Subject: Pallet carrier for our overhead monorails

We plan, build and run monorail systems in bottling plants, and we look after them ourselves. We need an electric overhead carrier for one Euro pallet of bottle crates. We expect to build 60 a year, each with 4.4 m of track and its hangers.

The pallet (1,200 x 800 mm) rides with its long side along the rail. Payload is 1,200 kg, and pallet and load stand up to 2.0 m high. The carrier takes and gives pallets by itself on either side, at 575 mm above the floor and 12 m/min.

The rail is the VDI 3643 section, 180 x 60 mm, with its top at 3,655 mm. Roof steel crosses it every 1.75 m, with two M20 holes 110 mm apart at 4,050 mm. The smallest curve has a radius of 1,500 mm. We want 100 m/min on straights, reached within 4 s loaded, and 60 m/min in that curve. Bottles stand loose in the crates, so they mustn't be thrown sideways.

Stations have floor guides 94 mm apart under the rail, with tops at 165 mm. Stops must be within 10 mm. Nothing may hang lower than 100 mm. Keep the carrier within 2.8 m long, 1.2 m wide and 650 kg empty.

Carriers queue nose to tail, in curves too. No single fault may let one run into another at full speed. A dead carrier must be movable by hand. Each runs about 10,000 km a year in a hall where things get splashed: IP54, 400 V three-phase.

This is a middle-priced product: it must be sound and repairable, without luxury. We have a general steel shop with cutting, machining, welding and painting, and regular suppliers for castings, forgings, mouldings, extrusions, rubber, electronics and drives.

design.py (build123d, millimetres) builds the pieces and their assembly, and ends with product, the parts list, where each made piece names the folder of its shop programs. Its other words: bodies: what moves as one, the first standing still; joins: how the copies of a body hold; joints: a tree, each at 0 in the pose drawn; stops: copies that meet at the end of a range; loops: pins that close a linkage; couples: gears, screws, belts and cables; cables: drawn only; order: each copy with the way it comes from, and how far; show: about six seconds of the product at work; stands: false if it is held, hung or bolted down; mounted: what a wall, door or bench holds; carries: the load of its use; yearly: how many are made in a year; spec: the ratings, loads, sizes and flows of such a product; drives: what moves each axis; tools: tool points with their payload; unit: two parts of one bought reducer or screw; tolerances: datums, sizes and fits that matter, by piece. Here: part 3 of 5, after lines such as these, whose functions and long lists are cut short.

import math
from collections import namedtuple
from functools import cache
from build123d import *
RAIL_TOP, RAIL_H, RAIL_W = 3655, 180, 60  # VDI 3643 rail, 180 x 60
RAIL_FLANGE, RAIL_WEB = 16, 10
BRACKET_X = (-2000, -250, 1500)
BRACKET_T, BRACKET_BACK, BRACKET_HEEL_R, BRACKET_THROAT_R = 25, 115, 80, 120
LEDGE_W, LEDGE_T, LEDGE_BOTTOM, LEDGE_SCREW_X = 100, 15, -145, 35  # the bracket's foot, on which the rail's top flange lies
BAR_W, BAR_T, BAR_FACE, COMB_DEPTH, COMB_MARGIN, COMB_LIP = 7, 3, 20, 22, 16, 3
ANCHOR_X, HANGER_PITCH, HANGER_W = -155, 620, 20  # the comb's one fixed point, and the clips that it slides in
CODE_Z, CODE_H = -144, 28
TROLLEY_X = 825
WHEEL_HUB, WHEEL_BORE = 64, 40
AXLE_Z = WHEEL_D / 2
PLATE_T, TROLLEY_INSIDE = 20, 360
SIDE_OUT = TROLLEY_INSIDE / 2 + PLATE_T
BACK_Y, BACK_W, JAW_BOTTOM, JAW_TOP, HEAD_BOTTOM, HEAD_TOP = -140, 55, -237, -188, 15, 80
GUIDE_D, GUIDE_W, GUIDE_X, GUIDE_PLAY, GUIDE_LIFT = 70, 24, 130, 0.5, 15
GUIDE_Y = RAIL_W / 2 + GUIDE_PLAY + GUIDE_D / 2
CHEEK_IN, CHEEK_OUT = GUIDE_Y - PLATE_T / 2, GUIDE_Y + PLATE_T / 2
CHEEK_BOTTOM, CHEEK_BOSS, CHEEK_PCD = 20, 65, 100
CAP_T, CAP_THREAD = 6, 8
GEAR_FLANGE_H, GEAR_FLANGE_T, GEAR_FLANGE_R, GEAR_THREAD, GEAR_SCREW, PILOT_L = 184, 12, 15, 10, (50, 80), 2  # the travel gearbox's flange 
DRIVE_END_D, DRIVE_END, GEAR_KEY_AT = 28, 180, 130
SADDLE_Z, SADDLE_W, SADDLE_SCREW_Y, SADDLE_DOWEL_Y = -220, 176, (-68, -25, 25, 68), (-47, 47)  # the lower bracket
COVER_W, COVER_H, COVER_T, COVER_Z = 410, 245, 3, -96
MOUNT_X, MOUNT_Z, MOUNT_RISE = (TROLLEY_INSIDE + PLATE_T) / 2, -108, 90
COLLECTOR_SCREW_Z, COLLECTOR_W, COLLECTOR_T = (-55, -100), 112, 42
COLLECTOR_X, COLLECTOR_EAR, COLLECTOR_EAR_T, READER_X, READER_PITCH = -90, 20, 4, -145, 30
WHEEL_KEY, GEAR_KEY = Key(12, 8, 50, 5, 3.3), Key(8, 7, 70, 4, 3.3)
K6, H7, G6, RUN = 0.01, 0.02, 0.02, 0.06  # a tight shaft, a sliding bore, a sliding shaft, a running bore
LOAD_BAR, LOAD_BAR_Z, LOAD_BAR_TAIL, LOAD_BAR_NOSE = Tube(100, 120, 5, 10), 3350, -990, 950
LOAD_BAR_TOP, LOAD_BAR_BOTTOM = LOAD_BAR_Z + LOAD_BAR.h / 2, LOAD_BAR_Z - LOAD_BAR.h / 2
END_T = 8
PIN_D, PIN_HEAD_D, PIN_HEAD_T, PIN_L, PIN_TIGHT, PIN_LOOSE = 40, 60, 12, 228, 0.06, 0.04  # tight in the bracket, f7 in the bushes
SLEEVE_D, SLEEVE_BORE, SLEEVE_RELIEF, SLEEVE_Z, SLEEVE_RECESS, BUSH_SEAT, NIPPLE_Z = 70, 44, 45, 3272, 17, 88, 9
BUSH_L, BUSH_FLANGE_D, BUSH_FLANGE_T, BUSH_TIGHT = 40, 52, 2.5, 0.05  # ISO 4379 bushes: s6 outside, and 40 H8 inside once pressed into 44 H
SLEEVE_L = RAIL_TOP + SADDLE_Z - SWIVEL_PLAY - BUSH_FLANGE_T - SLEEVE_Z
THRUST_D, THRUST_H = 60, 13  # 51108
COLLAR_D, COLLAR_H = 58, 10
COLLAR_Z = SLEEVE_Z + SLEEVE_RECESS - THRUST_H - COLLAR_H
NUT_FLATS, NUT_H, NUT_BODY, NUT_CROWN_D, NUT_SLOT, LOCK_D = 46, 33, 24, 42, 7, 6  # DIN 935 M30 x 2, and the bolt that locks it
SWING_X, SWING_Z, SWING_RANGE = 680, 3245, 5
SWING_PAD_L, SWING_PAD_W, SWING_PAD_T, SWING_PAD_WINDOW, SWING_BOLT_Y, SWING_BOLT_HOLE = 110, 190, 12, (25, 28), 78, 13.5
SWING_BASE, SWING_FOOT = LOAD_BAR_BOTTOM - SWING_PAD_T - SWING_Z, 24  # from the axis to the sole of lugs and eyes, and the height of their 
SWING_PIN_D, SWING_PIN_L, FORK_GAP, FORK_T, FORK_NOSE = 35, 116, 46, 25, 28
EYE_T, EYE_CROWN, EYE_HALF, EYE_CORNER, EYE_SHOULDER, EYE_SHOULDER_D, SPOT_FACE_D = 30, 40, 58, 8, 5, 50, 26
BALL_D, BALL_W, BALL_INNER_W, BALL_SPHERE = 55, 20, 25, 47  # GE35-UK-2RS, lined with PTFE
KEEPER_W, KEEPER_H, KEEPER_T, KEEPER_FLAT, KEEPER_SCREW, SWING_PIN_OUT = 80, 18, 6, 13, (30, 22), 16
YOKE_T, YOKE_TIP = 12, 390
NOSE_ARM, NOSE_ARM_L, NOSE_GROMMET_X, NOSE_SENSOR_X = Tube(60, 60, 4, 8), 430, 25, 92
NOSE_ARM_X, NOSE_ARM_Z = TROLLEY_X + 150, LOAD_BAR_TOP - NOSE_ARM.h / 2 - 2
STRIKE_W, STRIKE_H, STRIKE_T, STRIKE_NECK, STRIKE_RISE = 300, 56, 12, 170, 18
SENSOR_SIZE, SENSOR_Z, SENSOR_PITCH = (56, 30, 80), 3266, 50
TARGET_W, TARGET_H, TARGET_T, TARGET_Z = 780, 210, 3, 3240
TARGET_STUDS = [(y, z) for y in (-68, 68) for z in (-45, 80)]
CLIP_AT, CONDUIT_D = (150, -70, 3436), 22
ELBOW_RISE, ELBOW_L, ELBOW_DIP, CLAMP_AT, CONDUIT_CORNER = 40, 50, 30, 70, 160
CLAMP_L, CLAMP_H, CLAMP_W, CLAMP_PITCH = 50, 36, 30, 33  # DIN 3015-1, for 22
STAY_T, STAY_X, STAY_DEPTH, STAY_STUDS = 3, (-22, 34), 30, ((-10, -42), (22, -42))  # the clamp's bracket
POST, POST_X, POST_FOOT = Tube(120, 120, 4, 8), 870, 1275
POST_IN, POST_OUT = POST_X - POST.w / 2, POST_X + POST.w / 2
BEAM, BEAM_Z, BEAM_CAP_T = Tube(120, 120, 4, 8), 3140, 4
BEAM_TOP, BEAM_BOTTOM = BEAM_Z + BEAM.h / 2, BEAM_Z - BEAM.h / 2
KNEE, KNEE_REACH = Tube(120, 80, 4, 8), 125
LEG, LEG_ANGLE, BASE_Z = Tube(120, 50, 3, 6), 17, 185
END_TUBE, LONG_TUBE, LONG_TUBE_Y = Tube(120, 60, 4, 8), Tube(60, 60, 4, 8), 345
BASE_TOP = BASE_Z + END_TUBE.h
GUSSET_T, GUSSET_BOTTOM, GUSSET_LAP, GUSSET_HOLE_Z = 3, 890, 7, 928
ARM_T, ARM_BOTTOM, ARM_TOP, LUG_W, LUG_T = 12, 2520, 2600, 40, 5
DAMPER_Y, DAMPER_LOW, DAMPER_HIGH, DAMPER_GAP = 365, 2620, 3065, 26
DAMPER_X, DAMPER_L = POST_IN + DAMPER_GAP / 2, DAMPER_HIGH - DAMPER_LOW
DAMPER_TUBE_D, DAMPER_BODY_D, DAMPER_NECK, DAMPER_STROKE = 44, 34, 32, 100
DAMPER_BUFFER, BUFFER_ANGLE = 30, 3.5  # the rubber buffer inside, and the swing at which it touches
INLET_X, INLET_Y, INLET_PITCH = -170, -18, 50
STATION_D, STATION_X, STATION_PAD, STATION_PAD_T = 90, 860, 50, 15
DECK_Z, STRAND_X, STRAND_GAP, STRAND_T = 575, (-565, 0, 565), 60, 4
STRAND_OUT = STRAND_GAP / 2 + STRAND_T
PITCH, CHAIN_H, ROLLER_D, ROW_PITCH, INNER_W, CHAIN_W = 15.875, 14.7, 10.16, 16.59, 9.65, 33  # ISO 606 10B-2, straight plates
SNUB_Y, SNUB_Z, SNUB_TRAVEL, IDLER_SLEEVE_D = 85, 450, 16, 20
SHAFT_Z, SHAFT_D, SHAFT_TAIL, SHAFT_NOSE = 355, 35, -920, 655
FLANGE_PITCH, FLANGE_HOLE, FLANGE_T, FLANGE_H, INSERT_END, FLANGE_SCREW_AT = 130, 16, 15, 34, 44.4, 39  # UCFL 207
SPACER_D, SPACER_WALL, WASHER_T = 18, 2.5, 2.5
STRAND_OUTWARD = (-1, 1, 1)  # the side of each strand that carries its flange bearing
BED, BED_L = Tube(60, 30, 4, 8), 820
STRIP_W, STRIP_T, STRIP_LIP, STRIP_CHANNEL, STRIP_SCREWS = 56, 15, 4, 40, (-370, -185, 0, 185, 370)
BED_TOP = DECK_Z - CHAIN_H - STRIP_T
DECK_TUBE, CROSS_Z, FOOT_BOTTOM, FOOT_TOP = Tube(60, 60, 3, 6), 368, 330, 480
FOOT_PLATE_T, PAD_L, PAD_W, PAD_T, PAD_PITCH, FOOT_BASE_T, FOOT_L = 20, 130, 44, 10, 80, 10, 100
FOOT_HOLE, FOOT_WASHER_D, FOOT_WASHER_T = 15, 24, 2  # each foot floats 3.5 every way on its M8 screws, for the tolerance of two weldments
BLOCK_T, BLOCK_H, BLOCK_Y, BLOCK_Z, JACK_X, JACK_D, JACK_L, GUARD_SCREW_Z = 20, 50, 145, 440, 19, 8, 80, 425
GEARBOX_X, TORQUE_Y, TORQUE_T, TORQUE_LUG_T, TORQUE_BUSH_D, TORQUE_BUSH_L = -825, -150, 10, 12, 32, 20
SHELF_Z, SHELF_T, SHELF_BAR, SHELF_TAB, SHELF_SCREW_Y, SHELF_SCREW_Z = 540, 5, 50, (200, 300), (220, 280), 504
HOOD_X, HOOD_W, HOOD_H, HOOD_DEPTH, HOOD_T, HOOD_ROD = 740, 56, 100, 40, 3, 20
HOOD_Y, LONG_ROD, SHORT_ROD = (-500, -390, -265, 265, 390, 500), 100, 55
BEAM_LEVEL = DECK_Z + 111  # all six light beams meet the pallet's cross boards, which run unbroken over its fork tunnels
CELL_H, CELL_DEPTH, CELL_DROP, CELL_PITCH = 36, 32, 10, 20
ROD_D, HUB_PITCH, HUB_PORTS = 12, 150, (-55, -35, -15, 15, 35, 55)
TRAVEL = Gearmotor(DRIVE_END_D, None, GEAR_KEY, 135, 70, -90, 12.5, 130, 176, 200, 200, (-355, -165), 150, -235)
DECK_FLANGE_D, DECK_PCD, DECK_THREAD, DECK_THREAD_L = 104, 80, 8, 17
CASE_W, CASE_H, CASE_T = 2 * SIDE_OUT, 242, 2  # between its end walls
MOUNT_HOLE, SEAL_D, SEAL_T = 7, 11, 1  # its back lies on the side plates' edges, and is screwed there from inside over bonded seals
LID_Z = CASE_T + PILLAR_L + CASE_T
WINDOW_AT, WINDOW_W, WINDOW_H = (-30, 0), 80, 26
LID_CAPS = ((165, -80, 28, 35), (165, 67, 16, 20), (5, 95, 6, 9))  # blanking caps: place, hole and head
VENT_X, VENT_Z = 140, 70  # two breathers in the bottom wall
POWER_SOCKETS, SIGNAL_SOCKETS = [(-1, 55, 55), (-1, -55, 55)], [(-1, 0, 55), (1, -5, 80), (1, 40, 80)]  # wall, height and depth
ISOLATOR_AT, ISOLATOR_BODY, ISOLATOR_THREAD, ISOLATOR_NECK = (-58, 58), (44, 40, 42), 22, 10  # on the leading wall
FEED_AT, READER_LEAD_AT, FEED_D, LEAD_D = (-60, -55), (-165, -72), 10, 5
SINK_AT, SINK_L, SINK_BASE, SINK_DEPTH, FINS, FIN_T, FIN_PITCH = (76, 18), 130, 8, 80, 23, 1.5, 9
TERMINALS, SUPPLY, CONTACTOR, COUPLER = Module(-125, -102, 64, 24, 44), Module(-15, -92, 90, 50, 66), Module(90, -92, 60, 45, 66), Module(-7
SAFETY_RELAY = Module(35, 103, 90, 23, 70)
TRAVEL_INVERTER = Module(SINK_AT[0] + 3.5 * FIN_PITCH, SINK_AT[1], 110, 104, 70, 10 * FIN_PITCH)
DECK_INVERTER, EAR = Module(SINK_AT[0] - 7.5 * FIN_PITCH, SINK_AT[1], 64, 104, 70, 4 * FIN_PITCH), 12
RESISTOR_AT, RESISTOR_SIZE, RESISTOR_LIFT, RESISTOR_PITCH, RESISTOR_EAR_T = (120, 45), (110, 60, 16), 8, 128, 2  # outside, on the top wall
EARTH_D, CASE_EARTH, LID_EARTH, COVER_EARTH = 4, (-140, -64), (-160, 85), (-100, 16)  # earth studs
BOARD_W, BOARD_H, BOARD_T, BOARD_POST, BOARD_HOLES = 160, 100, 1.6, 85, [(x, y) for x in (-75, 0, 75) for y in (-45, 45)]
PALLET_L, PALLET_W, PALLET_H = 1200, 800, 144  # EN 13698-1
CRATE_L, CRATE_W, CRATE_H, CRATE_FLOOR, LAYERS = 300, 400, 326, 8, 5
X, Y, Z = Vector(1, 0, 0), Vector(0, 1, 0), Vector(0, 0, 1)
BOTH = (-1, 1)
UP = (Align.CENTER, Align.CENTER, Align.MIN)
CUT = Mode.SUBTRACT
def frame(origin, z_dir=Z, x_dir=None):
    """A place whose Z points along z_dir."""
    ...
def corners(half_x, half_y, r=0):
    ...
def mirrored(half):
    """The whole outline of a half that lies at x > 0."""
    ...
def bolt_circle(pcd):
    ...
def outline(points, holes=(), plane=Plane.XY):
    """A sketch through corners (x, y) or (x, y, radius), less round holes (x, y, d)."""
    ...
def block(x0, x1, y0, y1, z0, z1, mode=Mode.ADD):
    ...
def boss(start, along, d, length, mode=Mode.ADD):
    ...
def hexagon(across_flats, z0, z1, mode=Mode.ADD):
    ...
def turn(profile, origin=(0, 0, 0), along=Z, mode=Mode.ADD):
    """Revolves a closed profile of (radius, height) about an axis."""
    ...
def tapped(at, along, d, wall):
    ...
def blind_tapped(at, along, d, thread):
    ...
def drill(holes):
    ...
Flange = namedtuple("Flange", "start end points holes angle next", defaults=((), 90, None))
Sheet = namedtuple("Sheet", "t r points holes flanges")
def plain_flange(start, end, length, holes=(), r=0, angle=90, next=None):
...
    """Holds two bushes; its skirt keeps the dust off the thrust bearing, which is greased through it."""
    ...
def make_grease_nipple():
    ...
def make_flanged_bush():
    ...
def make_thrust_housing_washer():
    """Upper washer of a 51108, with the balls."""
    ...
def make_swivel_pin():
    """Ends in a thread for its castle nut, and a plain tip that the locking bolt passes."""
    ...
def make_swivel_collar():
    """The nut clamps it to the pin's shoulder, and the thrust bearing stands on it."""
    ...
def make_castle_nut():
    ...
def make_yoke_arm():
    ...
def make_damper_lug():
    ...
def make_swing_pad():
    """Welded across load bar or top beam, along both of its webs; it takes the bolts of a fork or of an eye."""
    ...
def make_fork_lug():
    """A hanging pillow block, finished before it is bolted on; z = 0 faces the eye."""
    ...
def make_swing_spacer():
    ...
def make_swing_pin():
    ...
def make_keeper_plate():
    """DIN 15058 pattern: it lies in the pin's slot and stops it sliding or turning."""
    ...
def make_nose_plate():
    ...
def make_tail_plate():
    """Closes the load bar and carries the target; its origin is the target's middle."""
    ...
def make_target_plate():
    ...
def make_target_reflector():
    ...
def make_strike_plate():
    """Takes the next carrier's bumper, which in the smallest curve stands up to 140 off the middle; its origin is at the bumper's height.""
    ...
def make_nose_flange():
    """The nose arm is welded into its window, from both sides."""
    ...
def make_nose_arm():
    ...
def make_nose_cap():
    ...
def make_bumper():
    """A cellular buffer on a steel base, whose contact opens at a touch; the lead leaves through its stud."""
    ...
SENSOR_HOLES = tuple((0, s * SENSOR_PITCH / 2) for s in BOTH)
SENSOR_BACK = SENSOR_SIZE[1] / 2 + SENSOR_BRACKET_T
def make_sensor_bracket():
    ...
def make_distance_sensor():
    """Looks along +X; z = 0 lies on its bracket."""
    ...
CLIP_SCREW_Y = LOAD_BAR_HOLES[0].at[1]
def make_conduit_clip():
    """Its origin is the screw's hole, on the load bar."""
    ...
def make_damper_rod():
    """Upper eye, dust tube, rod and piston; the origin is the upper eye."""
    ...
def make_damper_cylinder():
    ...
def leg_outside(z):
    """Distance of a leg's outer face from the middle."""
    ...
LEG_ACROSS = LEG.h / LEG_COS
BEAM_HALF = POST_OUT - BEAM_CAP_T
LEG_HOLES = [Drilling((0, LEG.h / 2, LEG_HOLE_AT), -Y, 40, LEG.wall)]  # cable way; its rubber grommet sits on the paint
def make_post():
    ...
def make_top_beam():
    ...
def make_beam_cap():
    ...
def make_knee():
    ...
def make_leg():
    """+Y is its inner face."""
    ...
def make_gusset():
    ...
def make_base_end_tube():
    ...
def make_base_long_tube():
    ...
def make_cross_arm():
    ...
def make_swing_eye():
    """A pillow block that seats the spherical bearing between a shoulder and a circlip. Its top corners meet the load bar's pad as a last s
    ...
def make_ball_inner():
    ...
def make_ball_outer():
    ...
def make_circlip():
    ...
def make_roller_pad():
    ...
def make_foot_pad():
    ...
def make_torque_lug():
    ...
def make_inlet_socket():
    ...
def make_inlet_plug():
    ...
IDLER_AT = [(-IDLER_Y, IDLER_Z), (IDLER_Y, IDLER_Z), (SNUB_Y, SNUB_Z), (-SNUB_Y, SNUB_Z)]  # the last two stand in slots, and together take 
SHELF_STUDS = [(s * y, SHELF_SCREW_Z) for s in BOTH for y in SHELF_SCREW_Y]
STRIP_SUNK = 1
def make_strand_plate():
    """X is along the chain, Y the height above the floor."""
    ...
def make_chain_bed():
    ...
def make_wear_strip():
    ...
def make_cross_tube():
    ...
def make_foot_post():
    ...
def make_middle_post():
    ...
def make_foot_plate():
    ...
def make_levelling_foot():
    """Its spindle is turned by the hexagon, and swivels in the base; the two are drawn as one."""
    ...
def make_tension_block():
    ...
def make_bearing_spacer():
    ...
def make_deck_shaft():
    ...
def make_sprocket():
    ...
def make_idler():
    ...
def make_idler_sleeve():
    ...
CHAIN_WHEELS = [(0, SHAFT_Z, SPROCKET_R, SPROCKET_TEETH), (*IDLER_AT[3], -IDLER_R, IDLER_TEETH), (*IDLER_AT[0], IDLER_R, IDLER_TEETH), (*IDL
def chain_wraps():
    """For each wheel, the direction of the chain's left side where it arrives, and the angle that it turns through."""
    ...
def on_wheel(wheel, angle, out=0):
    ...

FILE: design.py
@cache
def chain_rollers():
    """Every roller's centre, starting under the drive sprocket, and the direction of one tooth gap on each wheel."""
    wraps, count = chain_wraps(), len(CHAIN_WHEELS)
    runs = [(on_wheel(CHAIN_WHEELS[k], sum(wraps[k])), on_wheel(CHAIN_WHEELS[(k + 1) % count], wraps[(k + 1) % count][0])) for k in range(count)]
    held = [abs(sweep) * wheel[3] / math.tau for wheel, (_, sweep) in zip(CHAIN_WHEELS, wraps)]
    free = sum(math.dist(*run) for run in runs)
    pitch = free / (2 * round((free / PITCH + sum(held)) / 2) - sum(held))
    centres, gaps, ahead = [], [], held[0] / 2 % 1
    for wheel, (start, sweep), links, (a, b) in zip(CHAIN_WHEELS, wraps, held, runs):
        gaps.append(math.degrees(start + sweep * ahead / links) + 180 * (wheel[2] < 0))
        while ahead < links:
            centres.append(on_wheel(wheel, start + sweep * ahead / links))
            ahead += 1
        ahead, span = ahead - links, math.dist(a, b) / pitch
        while ahead < span:
            centres.append((a[0] + (b[0] - a[0]) * ahead / span, a[1] + (b[1] - a[1]) * ahead / span))
            ahead += 1
        ahead -= span
    return centres, gaps


def chain_side(out):
    wraps = chain_wraps()
    with BuildSketch() as sketch:
        with BuildLine():
            for k, (wheel, (start, sweep)) in enumerate(zip(CHAIN_WHEELS, wraps)):
                Line(on_wheel(CHAIN_WHEELS[k - 1], sum(wraps[k - 1]), out), on_wheel(wheel, start, out))
                ThreePointArc(*[on_wheel(wheel, start + sweep * f, out) for f in (0, 0.5, 1)])
        make_face()
    return sketch.sketch


@cache
def make_chain():
    """Rollers between three rows of plates; each row is drawn as one band."""
    middle, inner = (ROW_PITCH - INNER_W) / 2, (ROW_PITCH + INNER_W) / 2
    band = chain_side(CHAIN_H / 2) - chain_side(-CHAIN_H / 2)
    with BuildPart() as chain:
        for z0, z1 in ((-CHAIN_W / 2, -inner), (-middle, middle), (inner, CHAIN_W / 2)):
            extrude(Pos(0, 0, z0) * band, z1 - z0, Z)
        with Locations(*chain_rollers()[0]):
            Cylinder(ROLLER_D / 2, 2 * inner + 1)
    return chain.part


@cache
def make_flange_housing():
    half = FLANGE_PITCH / 2
    with BuildPart() as housing:
        extrude(outline([(half + 36, 0, 16), (0, 50, 45), (-half - 36, 0, 16), (0, -50, 45)], [(s * half, 0, FLANGE_HOLE) for s in BOTH]), FLANGE_T, Z)
        turn([(0, 0), (44, 0), (44, FLANGE_T), (41, FLANGE_H), (0, FLANGE_H)])
        turn([(0, 0), (23.53, 0), (23.53, 11.9), (30.03, 11.9), (30.03, 26.1), (23.53, 26.1), (23.53, FLANGE_H), (0, FLANGE_H)], mode=CUT)
    return housing.part


@cache
def make_flange_insert():
    bore = (SHAFT_D + H7) / 2
    with BuildPart() as insert:
        turn([(bore + 1, 2), (23.5, 2), (23.5, 12), (30, 12), (30, 26), (23.5, 26), (23.5, INSERT_END), (bore + 1, INSERT_END), (bore, INSERT_END - 1), (bore, 3)])
        boss((0, 0, FLANGE_SCREW_AT), -X, 8, 30, CUT)
    return insert.part


TORQUE_SEAT = TORQUE_BUSH_D - 0.05


@cache
def make_torque_arm():
    with BuildPart() as arm:
        with BuildSketch():
            Circle(DECK_FLANGE_D / 2)
            Polygon((0, -DECK_FLANGE_D / 2 + 2), (0, DECK_FLANGE_D / 2 - 2), (TORQUE_Y, 26), (TORQUE_Y, -26), align=None)
            with Locations((TORQUE_Y, 0)):
                Circle(27)
            Circle(SHAFT_D / 2 + 8, mode=CUT)
            with Locations(*bolt_circle(DECK_PCD)):
                Circle(4.5, mode=CUT)
        extrude(amount=TORQUE_T)
        r = TORQUE_SEAT / 2
        turn([(0, 0), (r, 0), (r, TORQUE_T - 1), (r + 1, TORQUE_T), (0, TORQUE_T)], (TORQUE_Y, 0, 0), mode=CUT)
    return arm.part


SHELF_X = STRAND_X[2] + STRAND_OUT
SHELF_REACH, SHELF_HALF = HOOD_X - SHELF_X, HOOD_Y[-1] + 25
SHELF_HOLES = [tapped((s * HUB_PITCH / 2, SHELF_REACH, 0), Z, 5, SHELF_T) for s in BOTH]


def shelf_sheet():
    """z = 0 is its top; the tabs fold down against the strand."""
    (a, b), root, near, far = SHELF_TAB, 2 * SHELF_T, SHELF_REACH - SHELF_BAR / 2, SHELF_REACH + SHELF_BAR / 2
    points = mirrored([(a, near, 12), (a, root), (b, root), (b, 30, 20), (b + 90, near, 20), (SHELF_HALF, near, 6), (SHELF_HALF, far, 6)])
    drop = SHELF_Z - SHELF_SCREW_Z - root
    tabs = [plain_flange((x1, root), (x0, root), drop + 12, [(x1 - s * y, drop, 6.6) for y in SHELF_SCREW_Y], 5) for s, x0, x1 in ((1, a, b), (-1, -b, -a))]
    return Sheet(SHELF_T, SHELF_T, points, [(y, SHELF_REACH, 6.6) for y in HOOD_Y], tabs)


SHELF = shelf_sheet()


@cache
def make_sensor_shelf():
    with BuildPart() as shelf:
        folded(SHELF)
        break_edges(shelf, SHELF.flanges)
        drill(SHELF_HOLES)
    return shelf.part


def hood_sheet():
    """z = 0 is its back, y = 0 the underside of its foot; it has one pair of holes for each length of rod."""
    edge, half, low, high = 2 * HOOD_T, HOOD_W / 2 - 2 * HOOD_T, 8, HOOD_H - 25
    deep = HOOD_DEPTH - edge
    points = mirrored([(half, edge), (half, high + 2), (half - 6, HOOD_H, 14)])
    left = Flange((-half, low), (-half, high), [(0, 0), (high - low, 0), (high - low, 22, 10), (25, deep, 20), (0, deep, 4)], [])
    right = Flange((half, high), (half, low), [(high - low - s, *rest) for s, *rest in left.points], [])
    foot = plain_flange((half - 4, edge), (4 - half, edge), HOOD_ROD + 8, [(half - 4, HOOD_ROD - edge, 6.6)], 4)
    return Sheet(HOOD_T, HOOD_T, points, [(0, BEAM_LEVEL - SHELF_Z - rod + y, 4.5) for rod in (LONG_ROD, SHORT_ROD) for _, y in CELL_HOLES], [left, right, foot])


CELL_HOLES = ((0, 0), (0, -CELL_PITCH))
HOOD = hood_sheet()


@cache
def make_sensor_hood():
    with BuildPart() as hood:
        folded(HOOD)
    return hood.part


def rod_holes(length):
    return [blind_tapped((0, 0, 0), Z, 6, 13), blind_tapped((0, 0, length), -Z, 6, 13)]


def sensor_rod(length):
    with BuildPart() as rod:
        Cylinder(ROD_D / 2, length, align=UP)
        drill(rod_holes(length))
    return rod.part


@cache
def make_long_rod():
    return sensor_rod(LONG_ROD)


@cache
def make_short_rod():
    return sensor_rod(SHORT_ROD)


HUB_TOP = 44


@cache
def make_sensor_hub():
    """Input module on the RS-485 bus, with its six M12 plugs and the four-core trunk's."""
    with BuildPart() as hub:
        extrude(outline(corners(17, HUB_PITCH / 2 + 8, 5), [(0, s * HUB_PITCH / 2, 5.5) for s in BOTH]), 6, Z)
        extrude(outline(corners(17, HUB_PITCH / 2 - 8, 3)), 22, Z)
        for y in HUB_PORTS:
            boss((0, y, 0), Z, 14, HUB_TOP)
        boss((0, 0, 0), Z, 14, HUB_TOP + 10)
    return hub.part


# ---------------------------------------------------------------- load

@cache
def make_pallet():
    board, block_h = 22, 78
    rows = [((PALLET_W - 100) / 2 * s, 100) if s else (0, 145) for s in (-1, 0, 1)]
    with BuildPart() as pallet:
        for y, w in rows:
            block(-PALLET_L / 2, PALLET_L / 2, y - w / 2, y + w / 2, 0, board)
        for x in ((PALLET_L - 145) / 2 * s for s in (-1, 0, 1)):
            block(x - 72.5, x + 72.5, -PALLET_W / 2, PALLET_W / 2, board + block_h, PALLET_H - board)
            for y, w in rows:
                block(x - 72.5, x + 72.5, y - w / 2, y + w / 2, board, board + block_h)
        for y, w in ((-327.5, 145), (-164, 100), (0, 145), (164, 100), (327.5, 145)):
            block(-PALLET_L / 2, PALLET_L / 2, y - w / 2, y + w / 2, PALLET_H - board, PALLET_H)
    return pallet.part


@cache
def make_crate():
    x, y, sill, band = CRATE_L / 2 - 1, CRATE_W / 2 - 1, 45, CRATE_H - 75
    with BuildPart() as crate:
        block(-x, x, -y, y, 0, CRATE_H)
        block(8 - x, x - 8, 8 - y, y - 8, CRATE_FLOOR, CRATE_H, CUT)
        block(-30, 30, -y, y, sill, band, CUT)
        for s in BOTH:
            block(s * (x - 26), s * x, -y, y, sill, band, CUT)
    return crate.part


@cache
def make_bottles():
    """Twelve bottles, drawn as one on the crate's divider."""
    with BuildPart() as bottles:
        block(-130, 130, -180, 180, 0, 4)
        for x in (-94, 0, 94):
            for y in (-141, -47, 47, 141):
                turn([(0, 0), (40, 0), (40, 160), (15, 265), (15, 300), (0, 300)], (x, y, 0))
    return bottles.part


# ---------------------------------------------------------------- standard fasteners

SOCKET_HEADS = {3: (5.5, 2.5), 4: (7, 3), 5: (8.5, 4), 6: (10, 5), 8: (13, 6), 10: (16, 8), 12: (18, 10)}  # ISO 4762: head, key
BUTTON_HEADS = {3: (5.7, 1.65, 2), 4: (7.6, 2.2, 2.5), 5: (9.5, 2.75, 3), 6: (10.5, 3.3, 4)}  # ISO 7380: head, height, key
HEXAGONS = {4: (7, 2.8, 3.2, 5), 6: (10, 4, 5.2, 7), 8: (13, 5.3, 6.8, 9.2), 10: (16, 6.4, 8.4, 11.4), 12: (18, 7.5, 10.8, 14.4)}  # flats, bolt head, nut, nut with insert
THIN_NUTS = {8: (13, 4), 12: (18, 6), 16: (24, 8), 20: (30, 10)}  # ISO 4035


def shank(d, length):
    return [(0, -length), (d / 2 - 0.5, -length), (d / 2, 0.5 - length)]


def chamfered_hexagon(flats, height):
    c = flats * 0.06
    hexagon(flats, 0, height)
    turn([(0, 0), (flats / 2, 0), (flats * 0.58, c), (flats * 0.58, height - c), (flats / 2, height), (0, height)], mode=Mode.INTERSECT)


@cache
def make_cap_screw(d, length):
    head, key = SOCKET_HEADS[d]
    with BuildPart() as screw:
        turn([*shank(d, length), (d / 2, 0), (head / 2, 0), (head / 2, d * 0.9), (head / 2 - d * 0.09, d), (0, d)])
        hexagon(key, d * 0.45, d, CUT)
    return screw.part


@cache
def make_button_screw(d, length):
    head, high, key = BUTTON_HEADS[d]
    with BuildPart() as screw:
        turn([*shank(d, length), (d / 2, 0), (head / 2, 0), (head / 2, high * 0.15), (head * 0.45, high * 0.4), (key * 0.62, high), (0, high)])
        hexagon(key, high * 0.4, high, CUT)
    return screw.part


@cache
def make_countersunk_screw(d, length):
    with BuildPart() as screw:
        turn([*shank(d, length), (d / 2, -0.62 * d), (1.12 * d, 0), (0, 0)])
        hexagon(round(d * 0.62), -0.44 * d, 0, CUT)
    return screw.part


@cache
def make_bolt(d, length):
    with BuildPart() as bolt:
        chamfered_hexagon(*HEXAGONS[d][:2])
        turn([*shank(d, length), (d / 2, 0), (0, 0)])
    return bolt.part


@cache
def make_lock_nut(d):
    flats, _, high, top = HEXAGONS[d]
    with BuildPart() as nut:
        chamfered_hexagon(flats, high)
        turn([(0, high), (flats * 0.47, high), (flats * 0.4, top), (0, top)])
        Hole(d / 2)
    return nut.part


@cache
def make_thin_nut(d):
    with BuildPart() as nut:
        chamfered_hexagon(*THIN_NUTS[d])
        Hole(d / 2)
    return nut.part


@cache
def make_set_screw(d, length):
    with BuildPart() as screw:
        turn([*shank(d, length), (d / 2, 0), (0, 0)])
        hexagon(d / 2, -0.52 * d, 0, CUT)
    return screw.part


@cache
def make_foot_screw():
    """M8 x 20 with a captive large washer, whose underside is z = 0."""
    with BuildPart() as screw:
        chamfered_hexagon(HEXAGONS[8][0], HEXAGONS[8][1] + FOOT_WASHER_T)
        turn([*shank(8, 20 - FOOT_WASHER_T), (4, 0), (FOOT_WASHER_D / 2, 0), (FOOT_WASHER_D / 2, FOOT_WASHER_T), (0, FOOT_WASHER_T)])
    return screw.part


@cache
def make_pull_dowel():
    """ISO 8735; z = 0 is its tapped end."""
    with BuildPart() as dowel:
        turn(solid_of(shaft_profile(-DOWEL_L, [(DOWEL_D, 0)], DOWEL_D / 10)))
        boss((0, 0, 0), -Z, 4, DOWEL_THREAD, CUT)
    return dowel.part


@cache
def make_washer():
    """ISO 7089 M12."""
    with BuildPart() as washer:
        Cylinder(12, WASHER_T, align=UP)
        Hole(6.5)
    return washer.part


@cache
def make_clinch_nut():
    with BuildPart() as nut:
        turn([(2, -0.9), (CLINCH_HOLE / 2, -0.9), (CLINCH_HOLE / 2, 0), (3.95, 0), (3.95, 2), (2, 2)])
    return nut.part


@cache
def make_clinch_stud(d, length):
    with BuildPart() as stud:
        turn([(0, 0), (d / 2, 0), (d / 2, length - 0.5), (d / 2 - 0.5, length), (0, length)])
    return stud.part


# ---------------------------------------------------------------- places

GROUND_CLEARANCE = BASE_Z - STATION_PAD_T - GUIDE_LIFT - GUIDE_W
CARRIER = Pos(0, 0, -GROUND_CLEARANCE) * Rot(0, 0, 90)  # the rail runs along the product's Y, and z = 0 lies under the station rollers


def each(outer, inner):
    return [a * b for a in outer for b in inner]


def on(places, part):
    return [CARRIER * place * part for place in places]


def across(x, y, z, way=1):
    """A place for a plate that stands across the rail: its X along the world's Y, its Y up."""
    return frame((x, y, z), X * way, Y * way)


def facing(x, y, z, way=-1):
    """A place whose Z points across the rail, with its Y up."""
    return frame((x, y, z), Y * way, X * -way)


HALF_TURNS = [Rot(0, 0, 180), Rot(0, 0, 0)]  # the trailing end is the leading one turned round
RAIL = Pos(0, 0, RAIL_TOP)
TROLLEYS = [Pos(s * TROLLEY_X, 0, RAIL_TOP) for s in BOTH]
TRAILING, LEADING = TROLLEYS
AXLES = each(TROLLEYS, [facing(0, 0, AXLE_Z)])
CHEEKS = each(TROLLEYS, [facing(0, s * CHEEK_IN, AXLE_Z, s) for s in BOTH])
CAPPED = [CHEEKS[0], CHEEKS[1], CHEEKS[3]]

GUIDES = each(TROLLEYS, [frame((s * GUIDE_X, t * GUIDE_Y, z), way) for z, way in ((CHEEK_BOTTOM, -Z), (SADDLE_Z + PLATE_T, Z)) for t in BOTH for s in BOTH])
SIDE_SCREWS_AT = [trolley * frame((s * SIDE_OUT, y, z), X * s) for trolley, out in zip(TROLLEYS, BOTH) for s, screws in ((-out, SIDE_SCREWS), (out, CHEEK_SCREWS)) for y, z in screws]
TRAVEL_AT = LEADING * Pos(0, -CHEEK_OUT, AXLE_Z)
BOX = LEADING * facing(0, BACK_Y, MOUNT_Z)
LID_AT = BOX * frame((0, 0, LID_Z), -Z, -X)
BOARD_AT = BOX * Pos(*WINDOW_AT, CASE_T + BOARD_POST)
END_WALLS = [BOX * frame((x, 0, 0), X, Y) for x in (-CASE_W / 2 - CASE_T, CASE_W / 2)]
ISOLATOR = END_WALLS[1] * Pos(*ISOLATOR_AT, CASE_T)
RESISTOR = BOX * frame((RESISTOR_AT[0], CASE_H / 2, RESISTOR_AT[1]), Y, X)
RESISTOR_STUDS = [RESISTOR * Pos(s * RESISTOR_PITCH / 2, 0, -CASE_T) for s in BOTH]
COLLECTOR_STUDS_AT = [BOX * frame((x, y, CASE_T), -Z) for x, y in COLLECTOR_STUDS]
POWER_AT, SIGNAL_AT = ([BOX * frame((wall * (CASE_W / 2 + CASE_T), y, z), X * wall) for wall, y, z in sockets] for sockets in (POWER_SOCKETS, SIGNAL_SOCKETS))
ELBOW_AT = END_WALLS[0] * ELBOW
CLAMP_SEAT = ELBOW_AT * frame((CLAMP_AT, -CLAMP_H / 2, ELBOW_RISE), Y, X)
CLAMP_SCREWS = [CLAMP_SEAT * Pos(0, s * CLAMP_PITCH / 2) for s in BOTH]
CAPS_AT = [BOX * Pos(x, y, LID_Z) for x, y, *_ in LID_CAPS]
EARTHS = [BOX * Pos(*CASE_EARTH) * Rot(0, 0, -90), BOX * frame((*LID_EARTH, LID_Z), -Z, X), TRAILING * frame((COVER_EARTH[0], BACK_Y - COVER_T, COVER_Z + COVER_EARTH[1]), Y, X)]
EARTH_LUGS = [place * Pos(0, 0, t) for place, t in zip(EARTHS, (CASE_T, CASE_T, COVER_T))]
SWIVELS = [Pos(s * TROLLEY_X, 0, 0) for s in BOTH]
SWINGS = each(HALF_TURNS, [across(SWING_X, 0, SWING_Z)])  # Z points to the nearer end of the carrier
SWING_PADS = [Pos(s * SWING_X, 0, z) for z in (LOAD_BAR_BOTTOM - SWING_PAD_T, BEAM_TOP) for s in BOTH]
FORK_BOLTS = each(SWING_PADS[:2], [Pos(s * FORK_MID, t * SWING_BOLT_Y, SWING_PAD_T) for s in BOTH for t in BOTH])
EYE_BOLTS = each(SWING_PADS[2:], [Pos(0, t * SWING_BOLT_Y, SWING_PAD_T + SWING_FOOT) for t in BOTH])
SWING_NUT = frame((0, 0, -SWING_PAD_T - SWING_FOOT), -Z)
FORK_OUT, LOCK_OUT = FORK_GAP / 2 + FORK_T, math.sqrt(NUT_CROWN_D ** 2 - NUT_SLOT ** 2) / 2
DAMPER_SPOTS = [(s, t) for s in BOTH for t in BOTH]
DAMPERS = [Pos(s * DAMPER_X, t * DAMPER_Y, DAMPER_HIGH) for s, t in DAMPER_SPOTS]
LUG_OUT = POST_IN + DAMPER_GAP + LUG_T
DAMPER_EYES = [(s, t, z) for z in (DAMPER_HIGH, DAMPER_LOW) for s, t in DAMPER_SPOTS]
TAIL_X = LOAD_BAR_TAIL - END_T
TARGET_AT = across(TAIL_X - TARGET_T, 0, TARGET_Z)
NOSE_ARM_AT = Pos(NOSE_ARM_X, 0, NOSE_ARM_Z)
SENSOR_AT = facing(NOSE_ARM_X + NOSE_SENSOR_X, SENSOR_BACK, SENSOR_Z)
KNEE_IN = (KNEE_REACH - KNEE.h / math.sqrt(2)) / 2
LEG_FOOT = leg_outside(BASE_Z) - LEG_ACROSS / 2
LEGS = [Pos(s * POST_X, t * LEG_FOOT, BASE_Z) * Rot(0, 0, 90 + 90 * t) * Rot(-LEG_ANGLE, 0, 0) for s in BOTH for t in BOTH]
STATIONS = [frame((s * STATION_X, 0, BASE_Z - STATION_PAD_T), -Z) for s in BOTH]
FEET = [Pos(x, t * LONG_TUBE_Y, 0) for x in (STRAND_X[0], STRAND_X[2]) for t in BOTH]
STRANDS = [across(x, 0, 0) for x in STRAND_X]  # X along the chain, Y up, Z along the shaft
IDLER_GAPS = [chain_rollers()[1][k] for k in (2, 3, 4, 1)]
IDLERS = each(STRANDS, [Pos(y, z, 0) * Rot(0, 0, gap) for (y, z), gap in zip(IDLER_AT, IDLER_GAPS)])
IDLER_AXLES = each(STRANDS, [Pos(y, z, 0) for y, z in IDLER_AT])
SHAFT = frame((0, 0, SHAFT_Z), X, -Z)  # the keyways point down
SPROCKETS = [SHAFT * Pos(0, 0, x) for x in STRAND_X]
FLANGES = [across(x + s * STRAND_OUT, 0, SHAFT_Z, s) for x, s in zip(STRAND_X, STRAND_OUTWARD)]
FLANGE_BOLTS = each(FLANGES, [Pos(s * FLANGE_PITCH / 2, 0, 0) for s in BOTH])
INSERTS = each(FLANGES, [Rot(0, 0, 90)])
BEDS = [frame((x, 0, BED_TOP - BED.h / 2), -Y, X) for x in STRAND_X]
DECK_AT = frame((GEARBOX_X, 0, SHAFT_Z), -Y, -Z)
TORQUE_AT = across(GEARBOX_X, 0, SHAFT_Z)
SHELVES = each(HALF_TURNS, [frame((SHELF_X, 0, SHELF_Z), -Z, Y)])
SHELF_STUDS_AT = each(HALF_TURNS, [across(SHELF_X - STRAND_T, y, z) for y, z in SHELF_STUDS])
JACKS = [frame((x + s * JACK_X, t * SNUB_Y, SNUB_Z), Y * t) for t in BOTH for x in STRAND_X for s in BOTH]
HOOD_SPOTS = [(s, y, SHORT_ROD if s < 0 and abs(y) == HOOD_Y[-1] else LONG_ROD) for s in BOTH for y in HOOD_Y]
HOODS = [across(s * (HOOD_X + HOOD_ROD), y, SHELF_Z + rod, -s) for s, y, rod in HOOD_SPOTS]
CELLS = [across(s * (HOOD_X + HOOD_ROD - HOOD_T), y, BEAM_LEVEL, -s) for s, y, _ in HOOD_SPOTS]
HUB_AT = Pos(-HOOD_X, 0, SHELF_Z)
CRATES = [Pos((i - 1.5) * CRATE_L, s * CRATE_W / 2, DECK_Z + PALLET_H + k * CRATE_H) for k in range(LAYERS) for i in range(4) for s in BOTH]

if __name__ == "__main__":
    assembly = Compound(children=[
        CARRIER * RAIL * make_rail(),  # Rail-1
        *on([across(x - BRACKET_T / 2, 0, RAIL_TOP - RAIL_H / 2) for x in BRACKET_X], make_rail_bracket()),  # Rail bracket
        *on([facing(x, RAIL_BACK, RAIL_TOP, 1) for x in BRACKET_X], make_bracket_foot()),  # Bracket foot
        *on([RAIL * frame((x + offset, RAIL_BACK + LEDGE_T, z), Y) for x in BRACKET_X for offset, z in LEDGE_SCREWS], make_cap_screw(10, 30)),  # Rail screw
        *on([RAIL * Pos(x, 0, 0) for x in HANGER_X], make_comb_hanger()),  # Comb hanger
        CARRIER * RAIL * Pos(ANCHOR_X, 0, 0) * make_comb_anchor(),  # Comb anchor-1
        *on([RAIL * frame((x, COMB_BACK + 0.5, z), -Y) for x, z in HANGER_SCREWS], make_countersunk_screw(4, 12)),  # Hanger screw
        CARRIER * RAIL * make_conductor_comb(),  # Conductor comb-1
        *on([RAIL * Pos(0, -BAR_FACE, z) for z in POLE_Z], make_conductor_bar()),  # Conductor bar
        *on([RAIL * frame((ANCHOR_X, COMB_BACK - COMB_LIP, z), -Y) for z in COMB_SCREW_Z], make_button_screw(4, 16)),  # Comb screw
        CARRIER * RAIL * Pos(0, -RAIL_WEB / 2, CODE_Z) * make_code_strip(),  # Code strip-1

        *on(each(TROLLEYS, [across(x, 0, 0) for x in (-SIDE_OUT, SIDE_OUT - PLATE_T)]), make_side_plate()),  # Side plate
        *on(CAPPED, make_cheek()),  # Cheek
        CARRIER * CHEEKS[2] * make_drive_cheek(),  # Drive cheek-1
        *on(each(TROLLEYS, [Pos(0, 0, SADDLE_Z)]), make_lower_bracket()),  # Lower bracket
        *on(SIDE_SCREWS_AT, make_cap_screw(10, 40)),  # Side screw
        *on(each(TROLLEYS, [frame((s * SIDE_OUT, y, z), X * s) for s in BOTH for y, z in SIDE_DOWELS]), make_pull_dowel()),  # Side dowel
        *on(CHEEKS, make_bearing_outer()),  # Wheel bearing outer ring
        *on(CHEEKS, make_bearing_inner()),  # Wheel bearing inner ring
        *on(each(CAPPED, [Pos(0, 0, PLATE_T)]), make_bearing_cap()),  # Bearing cap
        *on(each(CAPPED, [Pos(x, y, PLATE_T + CAP_T) for x, y in CAP_SCREWS]), make_bolt(CAP_THREAD, 20)),  # Cap screw
        CARRIER * AXLES[0] * make_idle_axle(),  # Idle axle-1
        CARRIER * AXLES[1] * make_drive_axle(),  # Drive axle-1
        *on(each(AXLES, [Pos(WHEEL_BORE / 2 - WHEEL_KEY.depth, 0, 0)]), make_key(WHEEL_KEY)),  # Wheel key
        CARRIER * AXLES[1] * Pos(DRIVE_END_D / 2 - GEAR_KEY.depth, 0, GEAR_KEY_AT) * make_key(GEAR_KEY),  # Gear key-1
        *on(AXLES, make_wheel_centre()),  # Wheel centre
        *on(AXLES, make_wheel_tyre()),  # Wheel tyre
        *on(each(AXLES, [Pos(0, 0, WHEEL_HUB / 2)]), make_wheel_spacer()),  # Wheel spacer
        *on(GUIDES, make_roller_stud()),  # Guide stud
        *on(GUIDES, make_roller(GUIDE_D)),  # Guide roller
        CARRIER * TRAILING * facing(0, BACK_Y, COVER_Z) * make_trolley_cover(),  # Trolley cover-1
        *on([TRAILING * facing(x, BACK_Y - COVER_T, z) for x, z in [*MOUNT_POINTS, *[(0, z) for z in COLLECTOR_SCREW_Z]]], make_button_screw(6, 12)),  # Cover screw
        CARRIER * TRAILING * make_earth_collector(),  # Earth collector-1
        CARRIER * across(-TROLLEY_X - SIDE_OUT, 0, NOSE_ARM_Z, -1) * make_strike_plate(),  # Strike plate-1
        CARRIER * across(TROLLEY_X + SIDE_OUT, 0, NOSE_ARM_Z) * make_nose_flange(),  # Nose flange-1
        *on([trolley * frame((s * (SIDE_OUT + STRIKE_T), y, z), X * s) for trolley, s in zip(TROLLEYS, BOTH) for y, z in SADDLE_SCREWS], make_cap_screw(10, 50)),  # Strike screw

        CARRIER * TRAVEL_AT * make_gear_case(TRAVEL),  # Travel gear case-1
        CARRIER * TRAVEL_AT * make_gear_output(TRAVEL),  # Travel bevel wheel-1
        CARRIER * TRAVEL_AT * make_motor_housing(TRAVEL),  # Travel motor housing-1
        CARRIER * TRAVEL_AT * make_motor_stator(TRAVEL),  # Travel stator-1
        CARRIER * TRAVEL_AT * make_motor_rotor(TRAVEL),  # Travel rotor-1
        CARRIER * TRAVEL_AT * make_motor_brake(TRAVEL),  # Travel brake-1
        CARRIER * TRAVEL_AT * make_fan_cowl(TRAVEL),  # Travel fan cowl-1
        *on([CHEEKS[2] * Pos(x, y, PLATE_T + GEAR_FLANGE_T) for x, y in GEAR_SCREWS], make_cap_screw(GEAR_THREAD, 30)),  # Gearbox screw

        CARRIER * BOX * make_controller_case(),  # Controller case-1
        CARRIER * END_WALLS[0] * make_socket_wall(),  # Socket wall-1
        CARRIER * END_WALLS[1] * make_switch_wall(),  # Switch wall-1
        *on([BOX * Pos(x, y, CASE_T) for x, y in CASE_SCREWS], make_ring(6, SEAL_D, SEAL_T, 0.2)),  # Controller seal
        *on([BOX * Pos(x, y, CASE_T + SEAL_T) for x, y in CASE_SCREWS], make_cap_screw(6, 12)),  # Controller screw
        *on([BOX * Pos(x, y) for x, y in PILLARS], make_clinch_stud(6, 12)),  # Pillar stud
        *on([BOX * Pos(x, y, CASE_T) for x, y in PILLARS], make_pillar(*LID_PILLAR)),  # Pillar
        *on([BOX * frame((x, y, 0), -Z) for x, y in MODULE_SCREWS], make_clinch_nut()),  # Clinch nut
        CARRIER * BOX * Pos(TERMINALS.x, TERMINALS.y, CASE_T) * make_module(TERMINALS),  # Terminal block-1
        CARRIER * BOX * Pos(CONTACTOR.x, CONTACTOR.y, CASE_T) * make_module(CONTACTOR),  # Contactor-1
        CARRIER * BOX * Pos(SUPPLY.x, SUPPLY.y, CASE_T) * make_module(SUPPLY),  # Power supply-1
        CARRIER * BOX * Pos(COUPLER.x, COUPLER.y, CASE_T) * make_module(COUPLER),  # Bus coupler-1
        CARRIER * BOX * Pos(SAFETY_RELAY.x, SAFETY_RELAY.y, CASE_T) * make_module(SAFETY_RELAY),  # Safety relay-1
        CARRIER * BOX * Pos(TRAVEL_INVERTER.x, TRAVEL_INVERTER.y, CASE_T) * make_module(TRAVEL_INVERTER),  # Travel inverter-1
        CARRIER * BOX * Pos(DECK_INVERTER.x, DECK_INVERTER.y, CASE_T) * make_module(DECK_INVERTER),  # Deck inverter-1
        *on([BOX * Pos(x, y, CASE_T + 4) for x, y in MODULE_SCREWS], make_cap_screw(4, 10)),  # Module screw
        CARRIER * BOX * frame((*SINK_AT, 0), -Z, X) * make_heat_sink(),  # Heat sink-1
        *on([BOX * Pos(x, y, CASE_T + 4) for x, y in SINK_SCREWS], make_cap_screw(4, 12)),  # Sink screw
        CARRIER * RESISTOR * make_brake_resistor(),  # Brake resistor-1
        *on(RESISTOR_STUDS, make_clinch_stud(4, 12)),  # Resistor stud
        *on(each(RESISTOR_STUDS, [Pos(0, 0, CASE_T + RESISTOR_EAR_T)]), make_lock_nut(4)),  # Resistor nut
        CARRIER * RESISTOR * make_grommet(GROMMET_HOLE, CASE_T, LEAD_D),  # Resistor grommet-1
        CARRIER * ISOLATOR * make_isolator_body(),  # Isolator body-1
        CARRIER * ISOLATOR * make_isolator_handle(),  # Isolator handle-1
        *on([BOX * frame((s * VENT_X, -CASE_H / 2, VENT_Z), -Y) for s in BOTH], make_vent_plug()),  # Vent plug
        *on(EARTHS, make_clinch_stud(EARTH_D, 12)),  # Earth stud
        *on(EARTH_LUGS, make_earth_lug()),  # Earth lug
        *on(each(EARTH_LUGS, [Pos(0, 0, LUG_RING_T)]), make_lock_nut(EARTH_D)),  # Earth nut
        CARRIER * LEADING * Pos(COLLECTOR_X, 0, 0) * make_collector(),  # Collector-1
        *on(COLLECTOR_STUDS_AT, make_clinch_stud(6, 16)),  # Collector stud
        *on(each(COLLECTOR_STUDS_AT, [Pos(0, 0, CASE_T + COLLECTOR_EAR_T)]), make_lock_nut(6)),  # Collector nut
        CARRIER * LEADING * facing(READER_X, BACK_Y, CODE_Z, 1) * make_sensor(60, 32, 38, READER_HOLES, 22),  # Position reader-1
        *on([BOX * Pos(x, y, CASE_T) for x, y in READER_SCREWS], make_button_screw(4, 10)),  # Reader screw
        CARRIER * BOX * frame((*FEED_AT, 0), -Z) * make_grommet(GROMMET_HOLE, CASE_T, FEED_D),  # Feed grommet-1
        CARRIER * BOX * frame((*READER_LEAD_AT, 0), -Z) * make_grommet(GROMMET_HOLE, CASE_T, LEAD_D),  # Reader grommet-1
        *on(POWER_AT, make_socket(POWER_THREAD)),  # Power socket
        CARRIER * POWER_AT[0] * make_plug(POWER_THREAD),  # Power plug-1
        CARRIER * ELBOW_AT * make_angled_plug(),  # Angled plug-1
        CARRIER * ELBOW_AT * make_conduit_bracket(),  # Conduit bracket-1
        *on([ELBOW_AT * Pos(x, y, -CASE_T) for x, y in STAY_STUDS], make_clinch_stud(6, 16)),  # Conduit stud
        *on([ELBOW_AT * Pos(x, y, STAY_T) for x, y in STAY_STUDS], make_lock_nut(6)),  # Conduit nut
        CARRIER * CLAMP_SEAT * make_conduit_clamp(),  # Conduit clamp-1
        *on(each(CLAMP_SCREWS, [Pos(0, 0, CLAMP_H)]), make_cap_screw(6, 50)),  # Clamp screw
        *on(each(CLAMP_SCREWS, [frame((0, 0, -STAY_T), -Z)]), make_lock_nut(6)),  # Clamp nut
        *on(each(POWER_AT, [Pos(0, 0, CORD_GROOVE / 2)]), make_socket_seal(POWER_THREAD)),  # Power seal
        *on(each(POWER_AT, [frame((0, 0, -CASE_T), -Z)]), make_thin_nut(POWER_THREAD)),  # Power socket nut
        *on(SIGNAL_AT, make_socket(SIGNAL_THREAD)),  # Signal socket
        *on(SIGNAL_AT, make_plug(SIGNAL_THREAD)),  # Signal plug
        *on(each(SIGNAL_AT, [Pos(0, 0, CORD_GROOVE / 2)]), make_socket_seal(SIGNAL_THREAD)),  # Signal seal
        *on(each(SIGNAL_AT, [frame((0, 0, -CASE_T), -Z)]), make_thin_nut(SIGNAL_THREAD)),  # Signal socket nut
        CARRIER * LID_AT * make_controller_lid(),  # Controller lid-1
        CARRIER * LID_AT * Pos(0, 0, CASE_T) * make_lid_gasket(),  # Lid gasket-1
        CARRIER * LID_AT * Pos(-WINDOW_AT[0], WINDOW_AT[1], CASE_T) * make_display_window(),  # Display window-1
        *on([LID_AT * frame((x, y, 0), -Z) for x, y in LID_LAMPS], make_lamp_lens()),  # Lamp lens
        CARRIER * CAPS_AT[0] * make_lid_cap(*LID_CAPS[0][2:]),  # Large lid cap-1
        CARRIER * CAPS_AT[1] * make_lid_cap(*LID_CAPS[1][2:]),  # Middle lid cap-1
        CARRIER * CAPS_AT[2] * make_lid_cap(*LID_CAPS[2][2:]),  # Small lid cap-1
        *on([BOX * Pos(x, y) for x, y in BOARD_STUDS], make_clinch_stud(3, 10)),  # Board stud
        *on([BOX * Pos(x, y, CASE_T) for x, y in BOARD_STUDS], make_pillar(*BOARD_PILLAR)),  # Board stand-off
        CARRIER * BOARD_AT * make_control_board(),  # Control board-1
        *on([BOARD_AT * Pos(x, y, BOARD_T) for x, y in BOARD_HOLES], make_cap_screw(3, 8)),  # Board screw
        *on([BOX * Pos(x, y, LID_Z) for x, y in PILLARS], make_button_screw(6, 12)),  # Lid screw

        *on(each(SWIVELS, [Pos(0, 0, PIN_TOP)]), make_swivel_pin()),  # Swivel pin
        *on(each(SWIVELS, [Pos(0, 0, SLEEVE_Z)]), make_swivel_sleeve()),  # Swivel sleeve
        *on(each(SWIVELS, [frame((0, -SLEEVE_D / 2, SLEEVE_Z + NIPPLE_Z), -Y, X)]), make_grease_nipple()),  # Grease nipple
        *on(each(SWIVELS, [Pos(0, 0, SLEEVE_Z + SLEEVE_L)]), make_flanged_bush()),  # Upper bush
        *on(each(SWIVELS, [Pos(0, 0, SLEEVE_Z + SEAT_END)]), make_ring(PIN_D + H7, SLEEVE_BORE + BUSH_TIGHT, BUSH_L)),  # Lower bush
        *on(each(SWIVELS, [Pos(0, 0, COLLAR_Z + COLLAR_H)]), make_thrust_housing_washer()),  # Thrust housing washer
        *on(each(SWIVELS, [Pos(0, 0, COLLAR_Z + COLLAR_H)]), make_ring(PIN_D, THRUST_D - 0.4, 4)),  # Thrust shaft washer
        *on(each(SWIVELS, [Pos(0, 0, COLLAR_Z)]), make_swivel_collar()),  # Swivel collar
        *on(each(SWIVELS, [frame((0, 0, COLLAR_Z), -Z, X)]), make_castle_nut()),  # Swivel nut
        *on(each(SWIVELS, [frame((0, -LOCK_OUT, LOCK_Z), -Y, X)]), make_cap_screw(LOCK_D, 55)),  # Lock bolt
        *on(each(SWIVELS, [frame((0, LOCK_OUT, LOCK_Z), Y, X)]), make_lock_nut(LOCK_D)),  # Lock nut

        CARRIER * Pos(0, 0, LOAD_BAR_Z) * make_load_bar(),  # Load bar-1
        *on([across(s * (POST_IN - YOKE_T / 2), 0, LOAD_BAR_Z, t) for s, t in DAMPER_SPOTS], make_yoke_arm()),  # Yoke arm
        *on(SWING_PADS, make_swing_pad()),  # Swing pad
        *on(each(SWINGS, [frame((0, 0, -FORK_GAP / 2), -Z, -X), Pos(0, 0, FORK_GAP / 2)]), make_fork_lug()),  # Fork lug
        *on(FORK_BOLTS, make_bolt(12, 55)),  # Fork bolt
        *on(each(FORK_BOLTS, [SWING_NUT]), make_lock_nut(12)),  # Fork nut
        *on([SWINGS[1] * frame((0, 0, s * FORK_GAP / 2), Z * -s) for s in BOTH], make_swing_spacer()),  # Swing spacer
        *on(each(SWINGS, [Pos(0, 0, -FORK_OUT - SWING_PIN_OUT)]), make_swing_pin()),  # Swing pin
        *on(each(SWINGS, [Pos(0, 0, -FORK_OUT - KEEPER_T)]), make_keeper_plate()),  # Keeper plate
        *on(each(SWINGS, [frame((y, z, -FORK_OUT - KEEPER_T), -Z) for y, z in KEEPER_POINTS]), make_cap_screw(6, 16)),  # Keeper screw
        CARRIER * across(LOAD_BAR_NOSE, 0, LOAD_BAR_Z) * make_nose_plate(),  # Nose plate-1
        CARRIER * NOSE_ARM_AT * make_nose_arm(),  # Nose arm-1
        CARRIER * NOSE_ARM_AT * across(NOSE_ARM_L, 0, 0) * make_nose_cap(),  # Nose cap-1
        CARRIER * NOSE_ARM_AT * across(NOSE_ARM_L + END_T, 0, 0) * make_bumper(),  # Bumper-1
        CARRIER * NOSE_ARM_AT * frame(NOSE_ARM_HOLES[0].at, -Y) * make_grommet(GROMMET_SMALL, NOSE_ARM.wall, LEAD_D + 1),  # Arm grommet-1
        CARRIER * SENSOR_AT * make_sensor_bracket(),  # Sensor bracket-1
        *on([NOSE_ARM_AT * frame((x, y, -NOSE_ARM.h / 2 - SENSOR_BRACKET_T), -Z) for x, y in SENSOR_BRACKET_SCREWS], make_cap_screw(4, 10)),  # Sensor bracket screw

        CARRIER * SENSOR_AT * Pos(0, 0, SENSOR_BRACKET_T) * make_distance_sensor(),  # Distance sensor-1
        *on([SENSOR_AT * frame((x, y, 0), -Z) for x, y in SENSOR_HOLES], make_button_screw(4, 10)),  # Distance sensor screw
        CARRIER * across(TAIL_X, 0, TARGET_Z) * make_tail_plate(),  # Tail plate-1
        CARRIER * TARGET_AT * make_target_plate(),  # Target plate-1
        CARRIER * TARGET_AT * make_target_reflector(),  # Target reflector-1
        *on([TARGET_AT * Pos(y, z, 0) for y, z in TARGET_STUDS], make_clinch_stud(6, 20)),  # Target stud
        *on([TARGET_AT * Pos(y, z, TARGET_T + END_T) for y, z in TARGET_STUDS], make_lock_nut(6)),  # Target nut
        CARRIER * Pos(CLIP_AT[0], CLIP_SCREW_Y, LOAD_BAR_TOP) * make_conduit_clip(),  # Conduit clip-1
        CARRIER * Pos(CLIP_AT[0], CLIP_SCREW_Y, LOAD_BAR_TOP + 2) * make_cap_screw(5, 10),  # Clip screw-1

        *on([across(s * LUG_OUT, t * DAMPER_Y, z, -s) * Rot(0, 0, 180 * (z == DAMPER_HIGH)) for s, t, z in DAMPER_EYES], make_damper_lug()),  # Damper lug
        *on(DAMPERS, make_damper_rod()),  # Damper rod
        *on(DAMPERS, make_damper_cylinder()),  # Damper cylinder
        *on(each(DAMPERS, [Pos(0, 0, -DAMPER_NECK - 4 - DAMPER_BUFFER)]), make_ring(12, 32, DAMPER_BUFFER, 2)),  # Damper buffer
        *on([across(s * LUG_OUT, t * DAMPER_Y, z, s) for s, t, z in DAMPER_EYES], make_bolt(10, 60)),  # Damper bolt
        *on([across(s * (POST_IN - ARM_T), t * DAMPER_Y, z, -s) for s, t, z in DAMPER_EYES], make_lock_nut(10)),  # Damper nut

        CARRIER * Pos(0, 0, BEAM_Z) * make_top_beam(),  # Top beam-1
        *on(each(HALF_TURNS, [across(BEAM_HALF, 0, BEAM_Z)]), make_beam_cap()),  # Beam cap
        *on(each(HALF_TURNS, [Pos(POST_X, 0, POST_FOOT)]), make_post()),  # Post
        *on(each(HALF_TURNS, [frame((POST_IN - KNEE_IN, 0, BEAM_BOTTOM - KNEE_IN), X - Z, -Y)]), make_knee()),  # Knee
        *on(LEGS, make_leg()),  # Leg
        *on(each(HALF_TURNS, [across(x, 0, POST_FOOT) for x in (POST_OUT + GUSSET_T / 2, POST_IN - GUSSET_T / 2)]), make_gusset()),  # Gusset
        *on([facing(s * POST_X, 0, BASE_Z + END_TUBE.h / 2) for s in BOTH], make_base_end_tube()),  # Base end tube
        *on([Pos(0, s * LONG_TUBE_Y, BASE_Z + LONG_TUBE.h / 2) for s in BOTH], make_base_long_tube()),  # Base long tube
        *on(each(HALF_TURNS, [across(POST_IN - ARM_T / 2, 0, ARM_BOTTOM)]), make_cross_arm()),  # Cross arm
        *on(each(SWINGS, [Pos(0, 0, -EYE_T / 2)]), make_swing_eye()),  # Swing eye
        *on(EYE_BOLTS, make_bolt(12, 55)),  # Eye bolt
        *on(each(EYE_BOLTS, [SWING_NUT]), make_lock_nut(12)),  # Eye nut
        *on(SWINGS, make_ball_outer()),  # Swing bearing outer ring
        *on(SWINGS, make_ball_inner()),  # Swing bearing inner ring
        *on(each(SWINGS, [Pos(0, 0, BALL_W / 2)]), make_circlip()),  # Circlip
        *on([Pos(s * STATION_X, 0, BASE_Z - STATION_PAD_T) for s in BOTH], make_roller_pad()),  # Roller pad
        *on(STATIONS, make_roller_stud()),  # Station stud
        *on(STATIONS, make_roller(STATION_D)),  # Station roller
        *on(each(FEET, [Pos(0, 0, BASE_TOP)]), make_foot_pad()),  # Foot pad
        CARRIER * across(-POST_IN, TORQUE_Y, SHAFT_Z) * make_torque_lug(),  # Torque lug-1
        CARRIER * Pos(INLET_X, INLET_Y, BEAM_TOP) * make_inlet_socket(),  # Inlet socket-1
        CARRIER * Pos(INLET_X, INLET_Y, BEAM_TOP) * make_inlet_plug(),  # Inlet plug-1
        *on([Pos(INLET_X, INLET_Y + s * INLET_PITCH / 2, BEAM_TOP + 4) for s in BOTH], make_cap_screw(4, 10)),  # Inlet screw
        *on([leg * frame(hole.at, -hole.along) for leg in LEGS[:2] for hole in LEG_HOLES], make_grommet(LEG_HOLES[0].d, LEG.wall, 32)),  # Leg grommet

        *on(each(STRANDS, [Pos(0, 0, -STRAND_OUT), Pos(0, 0, STRAND_GAP / 2)]), make_strand_plate()),  # Strand plate
        *on(BEDS, make_chain_bed()),  # Chain bed
        *on([Pos(0, s * LONG_TUBE_Y, CROSS_Z) for s in BOTH], make_cross_tube()),  # Cross tube
        *on(each(FEET, [Pos(0, 0, FOOT_BOTTOM)]), make_foot_post()),  # Foot post
        *on([Pos(0, s * LONG_TUBE_Y, CROSS_Z + DECK_TUBE.h / 2) for s in BOTH], make_middle_post()),  # Middle post
        *on(each(FEET, [Pos(0, 0, FOOT_BOTTOM - FOOT_PLATE_T)]), make_foot_plate()),  # Foot plate
        *on([Pos(x, s * BLOCK_Y, BLOCK_Z) * Rot(0, 0, 90 - 90 * s) for x in STRAND_X for s in BOTH], make_tension_block()),  # Tension block
        *on(each(FLANGE_BOLTS, [Pos(0, 0, -STRAND_T - STRAND_GAP)]), make_bearing_spacer()),  # Bearing spacer
        *on(each(FEET, [Pos(0, 0, BASE_TOP + PAD_T)]), make_levelling_foot()),  # Levelling foot
        *on(each(FEET, [frame((0, 0, FOOT_BOTTOM - FOOT_PLATE_T), -Z)]), make_thin_nut(16)),  # Foot nut
        *on(each(FEET, [Pos(s * PAD_PITCH / 2, 0, BASE_TOP + PAD_T + FOOT_BASE_T) for s in BOTH]), make_foot_screw()),  # Foot screw
        *on(each(BEDS, [Pos(0, BED.h / 2, 0)]), make_wear_strip()),  # Wear strip
        *on([Pos(x, y, BED_TOP + STRIP_T - STRIP_SUNK) for x in STRAND_X for y in STRIP_SCREWS], make_countersunk_screw(4, 20)),  # Strip screw
        *on(IDLERS, make_idler_sleeve()),  # Idler sleeve
        *on(IDLERS, make_idler()),  # Idler
        *on(each(IDLER_AXLES, [frame((0, 0, -STRAND_OUT), -Z)]), make_bolt(12, 90)),  # Idler bolt
        *on(each(IDLER_AXLES, [Pos(0, 0, STRAND_OUT)]), make_lock_nut(12)),  # Idler nut
        *on(each(JACKS, [Pos(0, 0, IDLER_SLEEVE_D / 2 + JACK_L)]), make_bolt(JACK_D, JACK_L)),  # Jack screw
        *on(each(JACKS, [Pos(0, 0, BLOCK_Y + BLOCK_T / 2 - SNUB_Y)]), make_thin_nut(JACK_D)),  # Jack nut
        CARRIER * SHAFT * make_deck_shaft(),  # Deck shaft-1
        *on(SPROCKETS, make_sprocket()),  # Sprocket
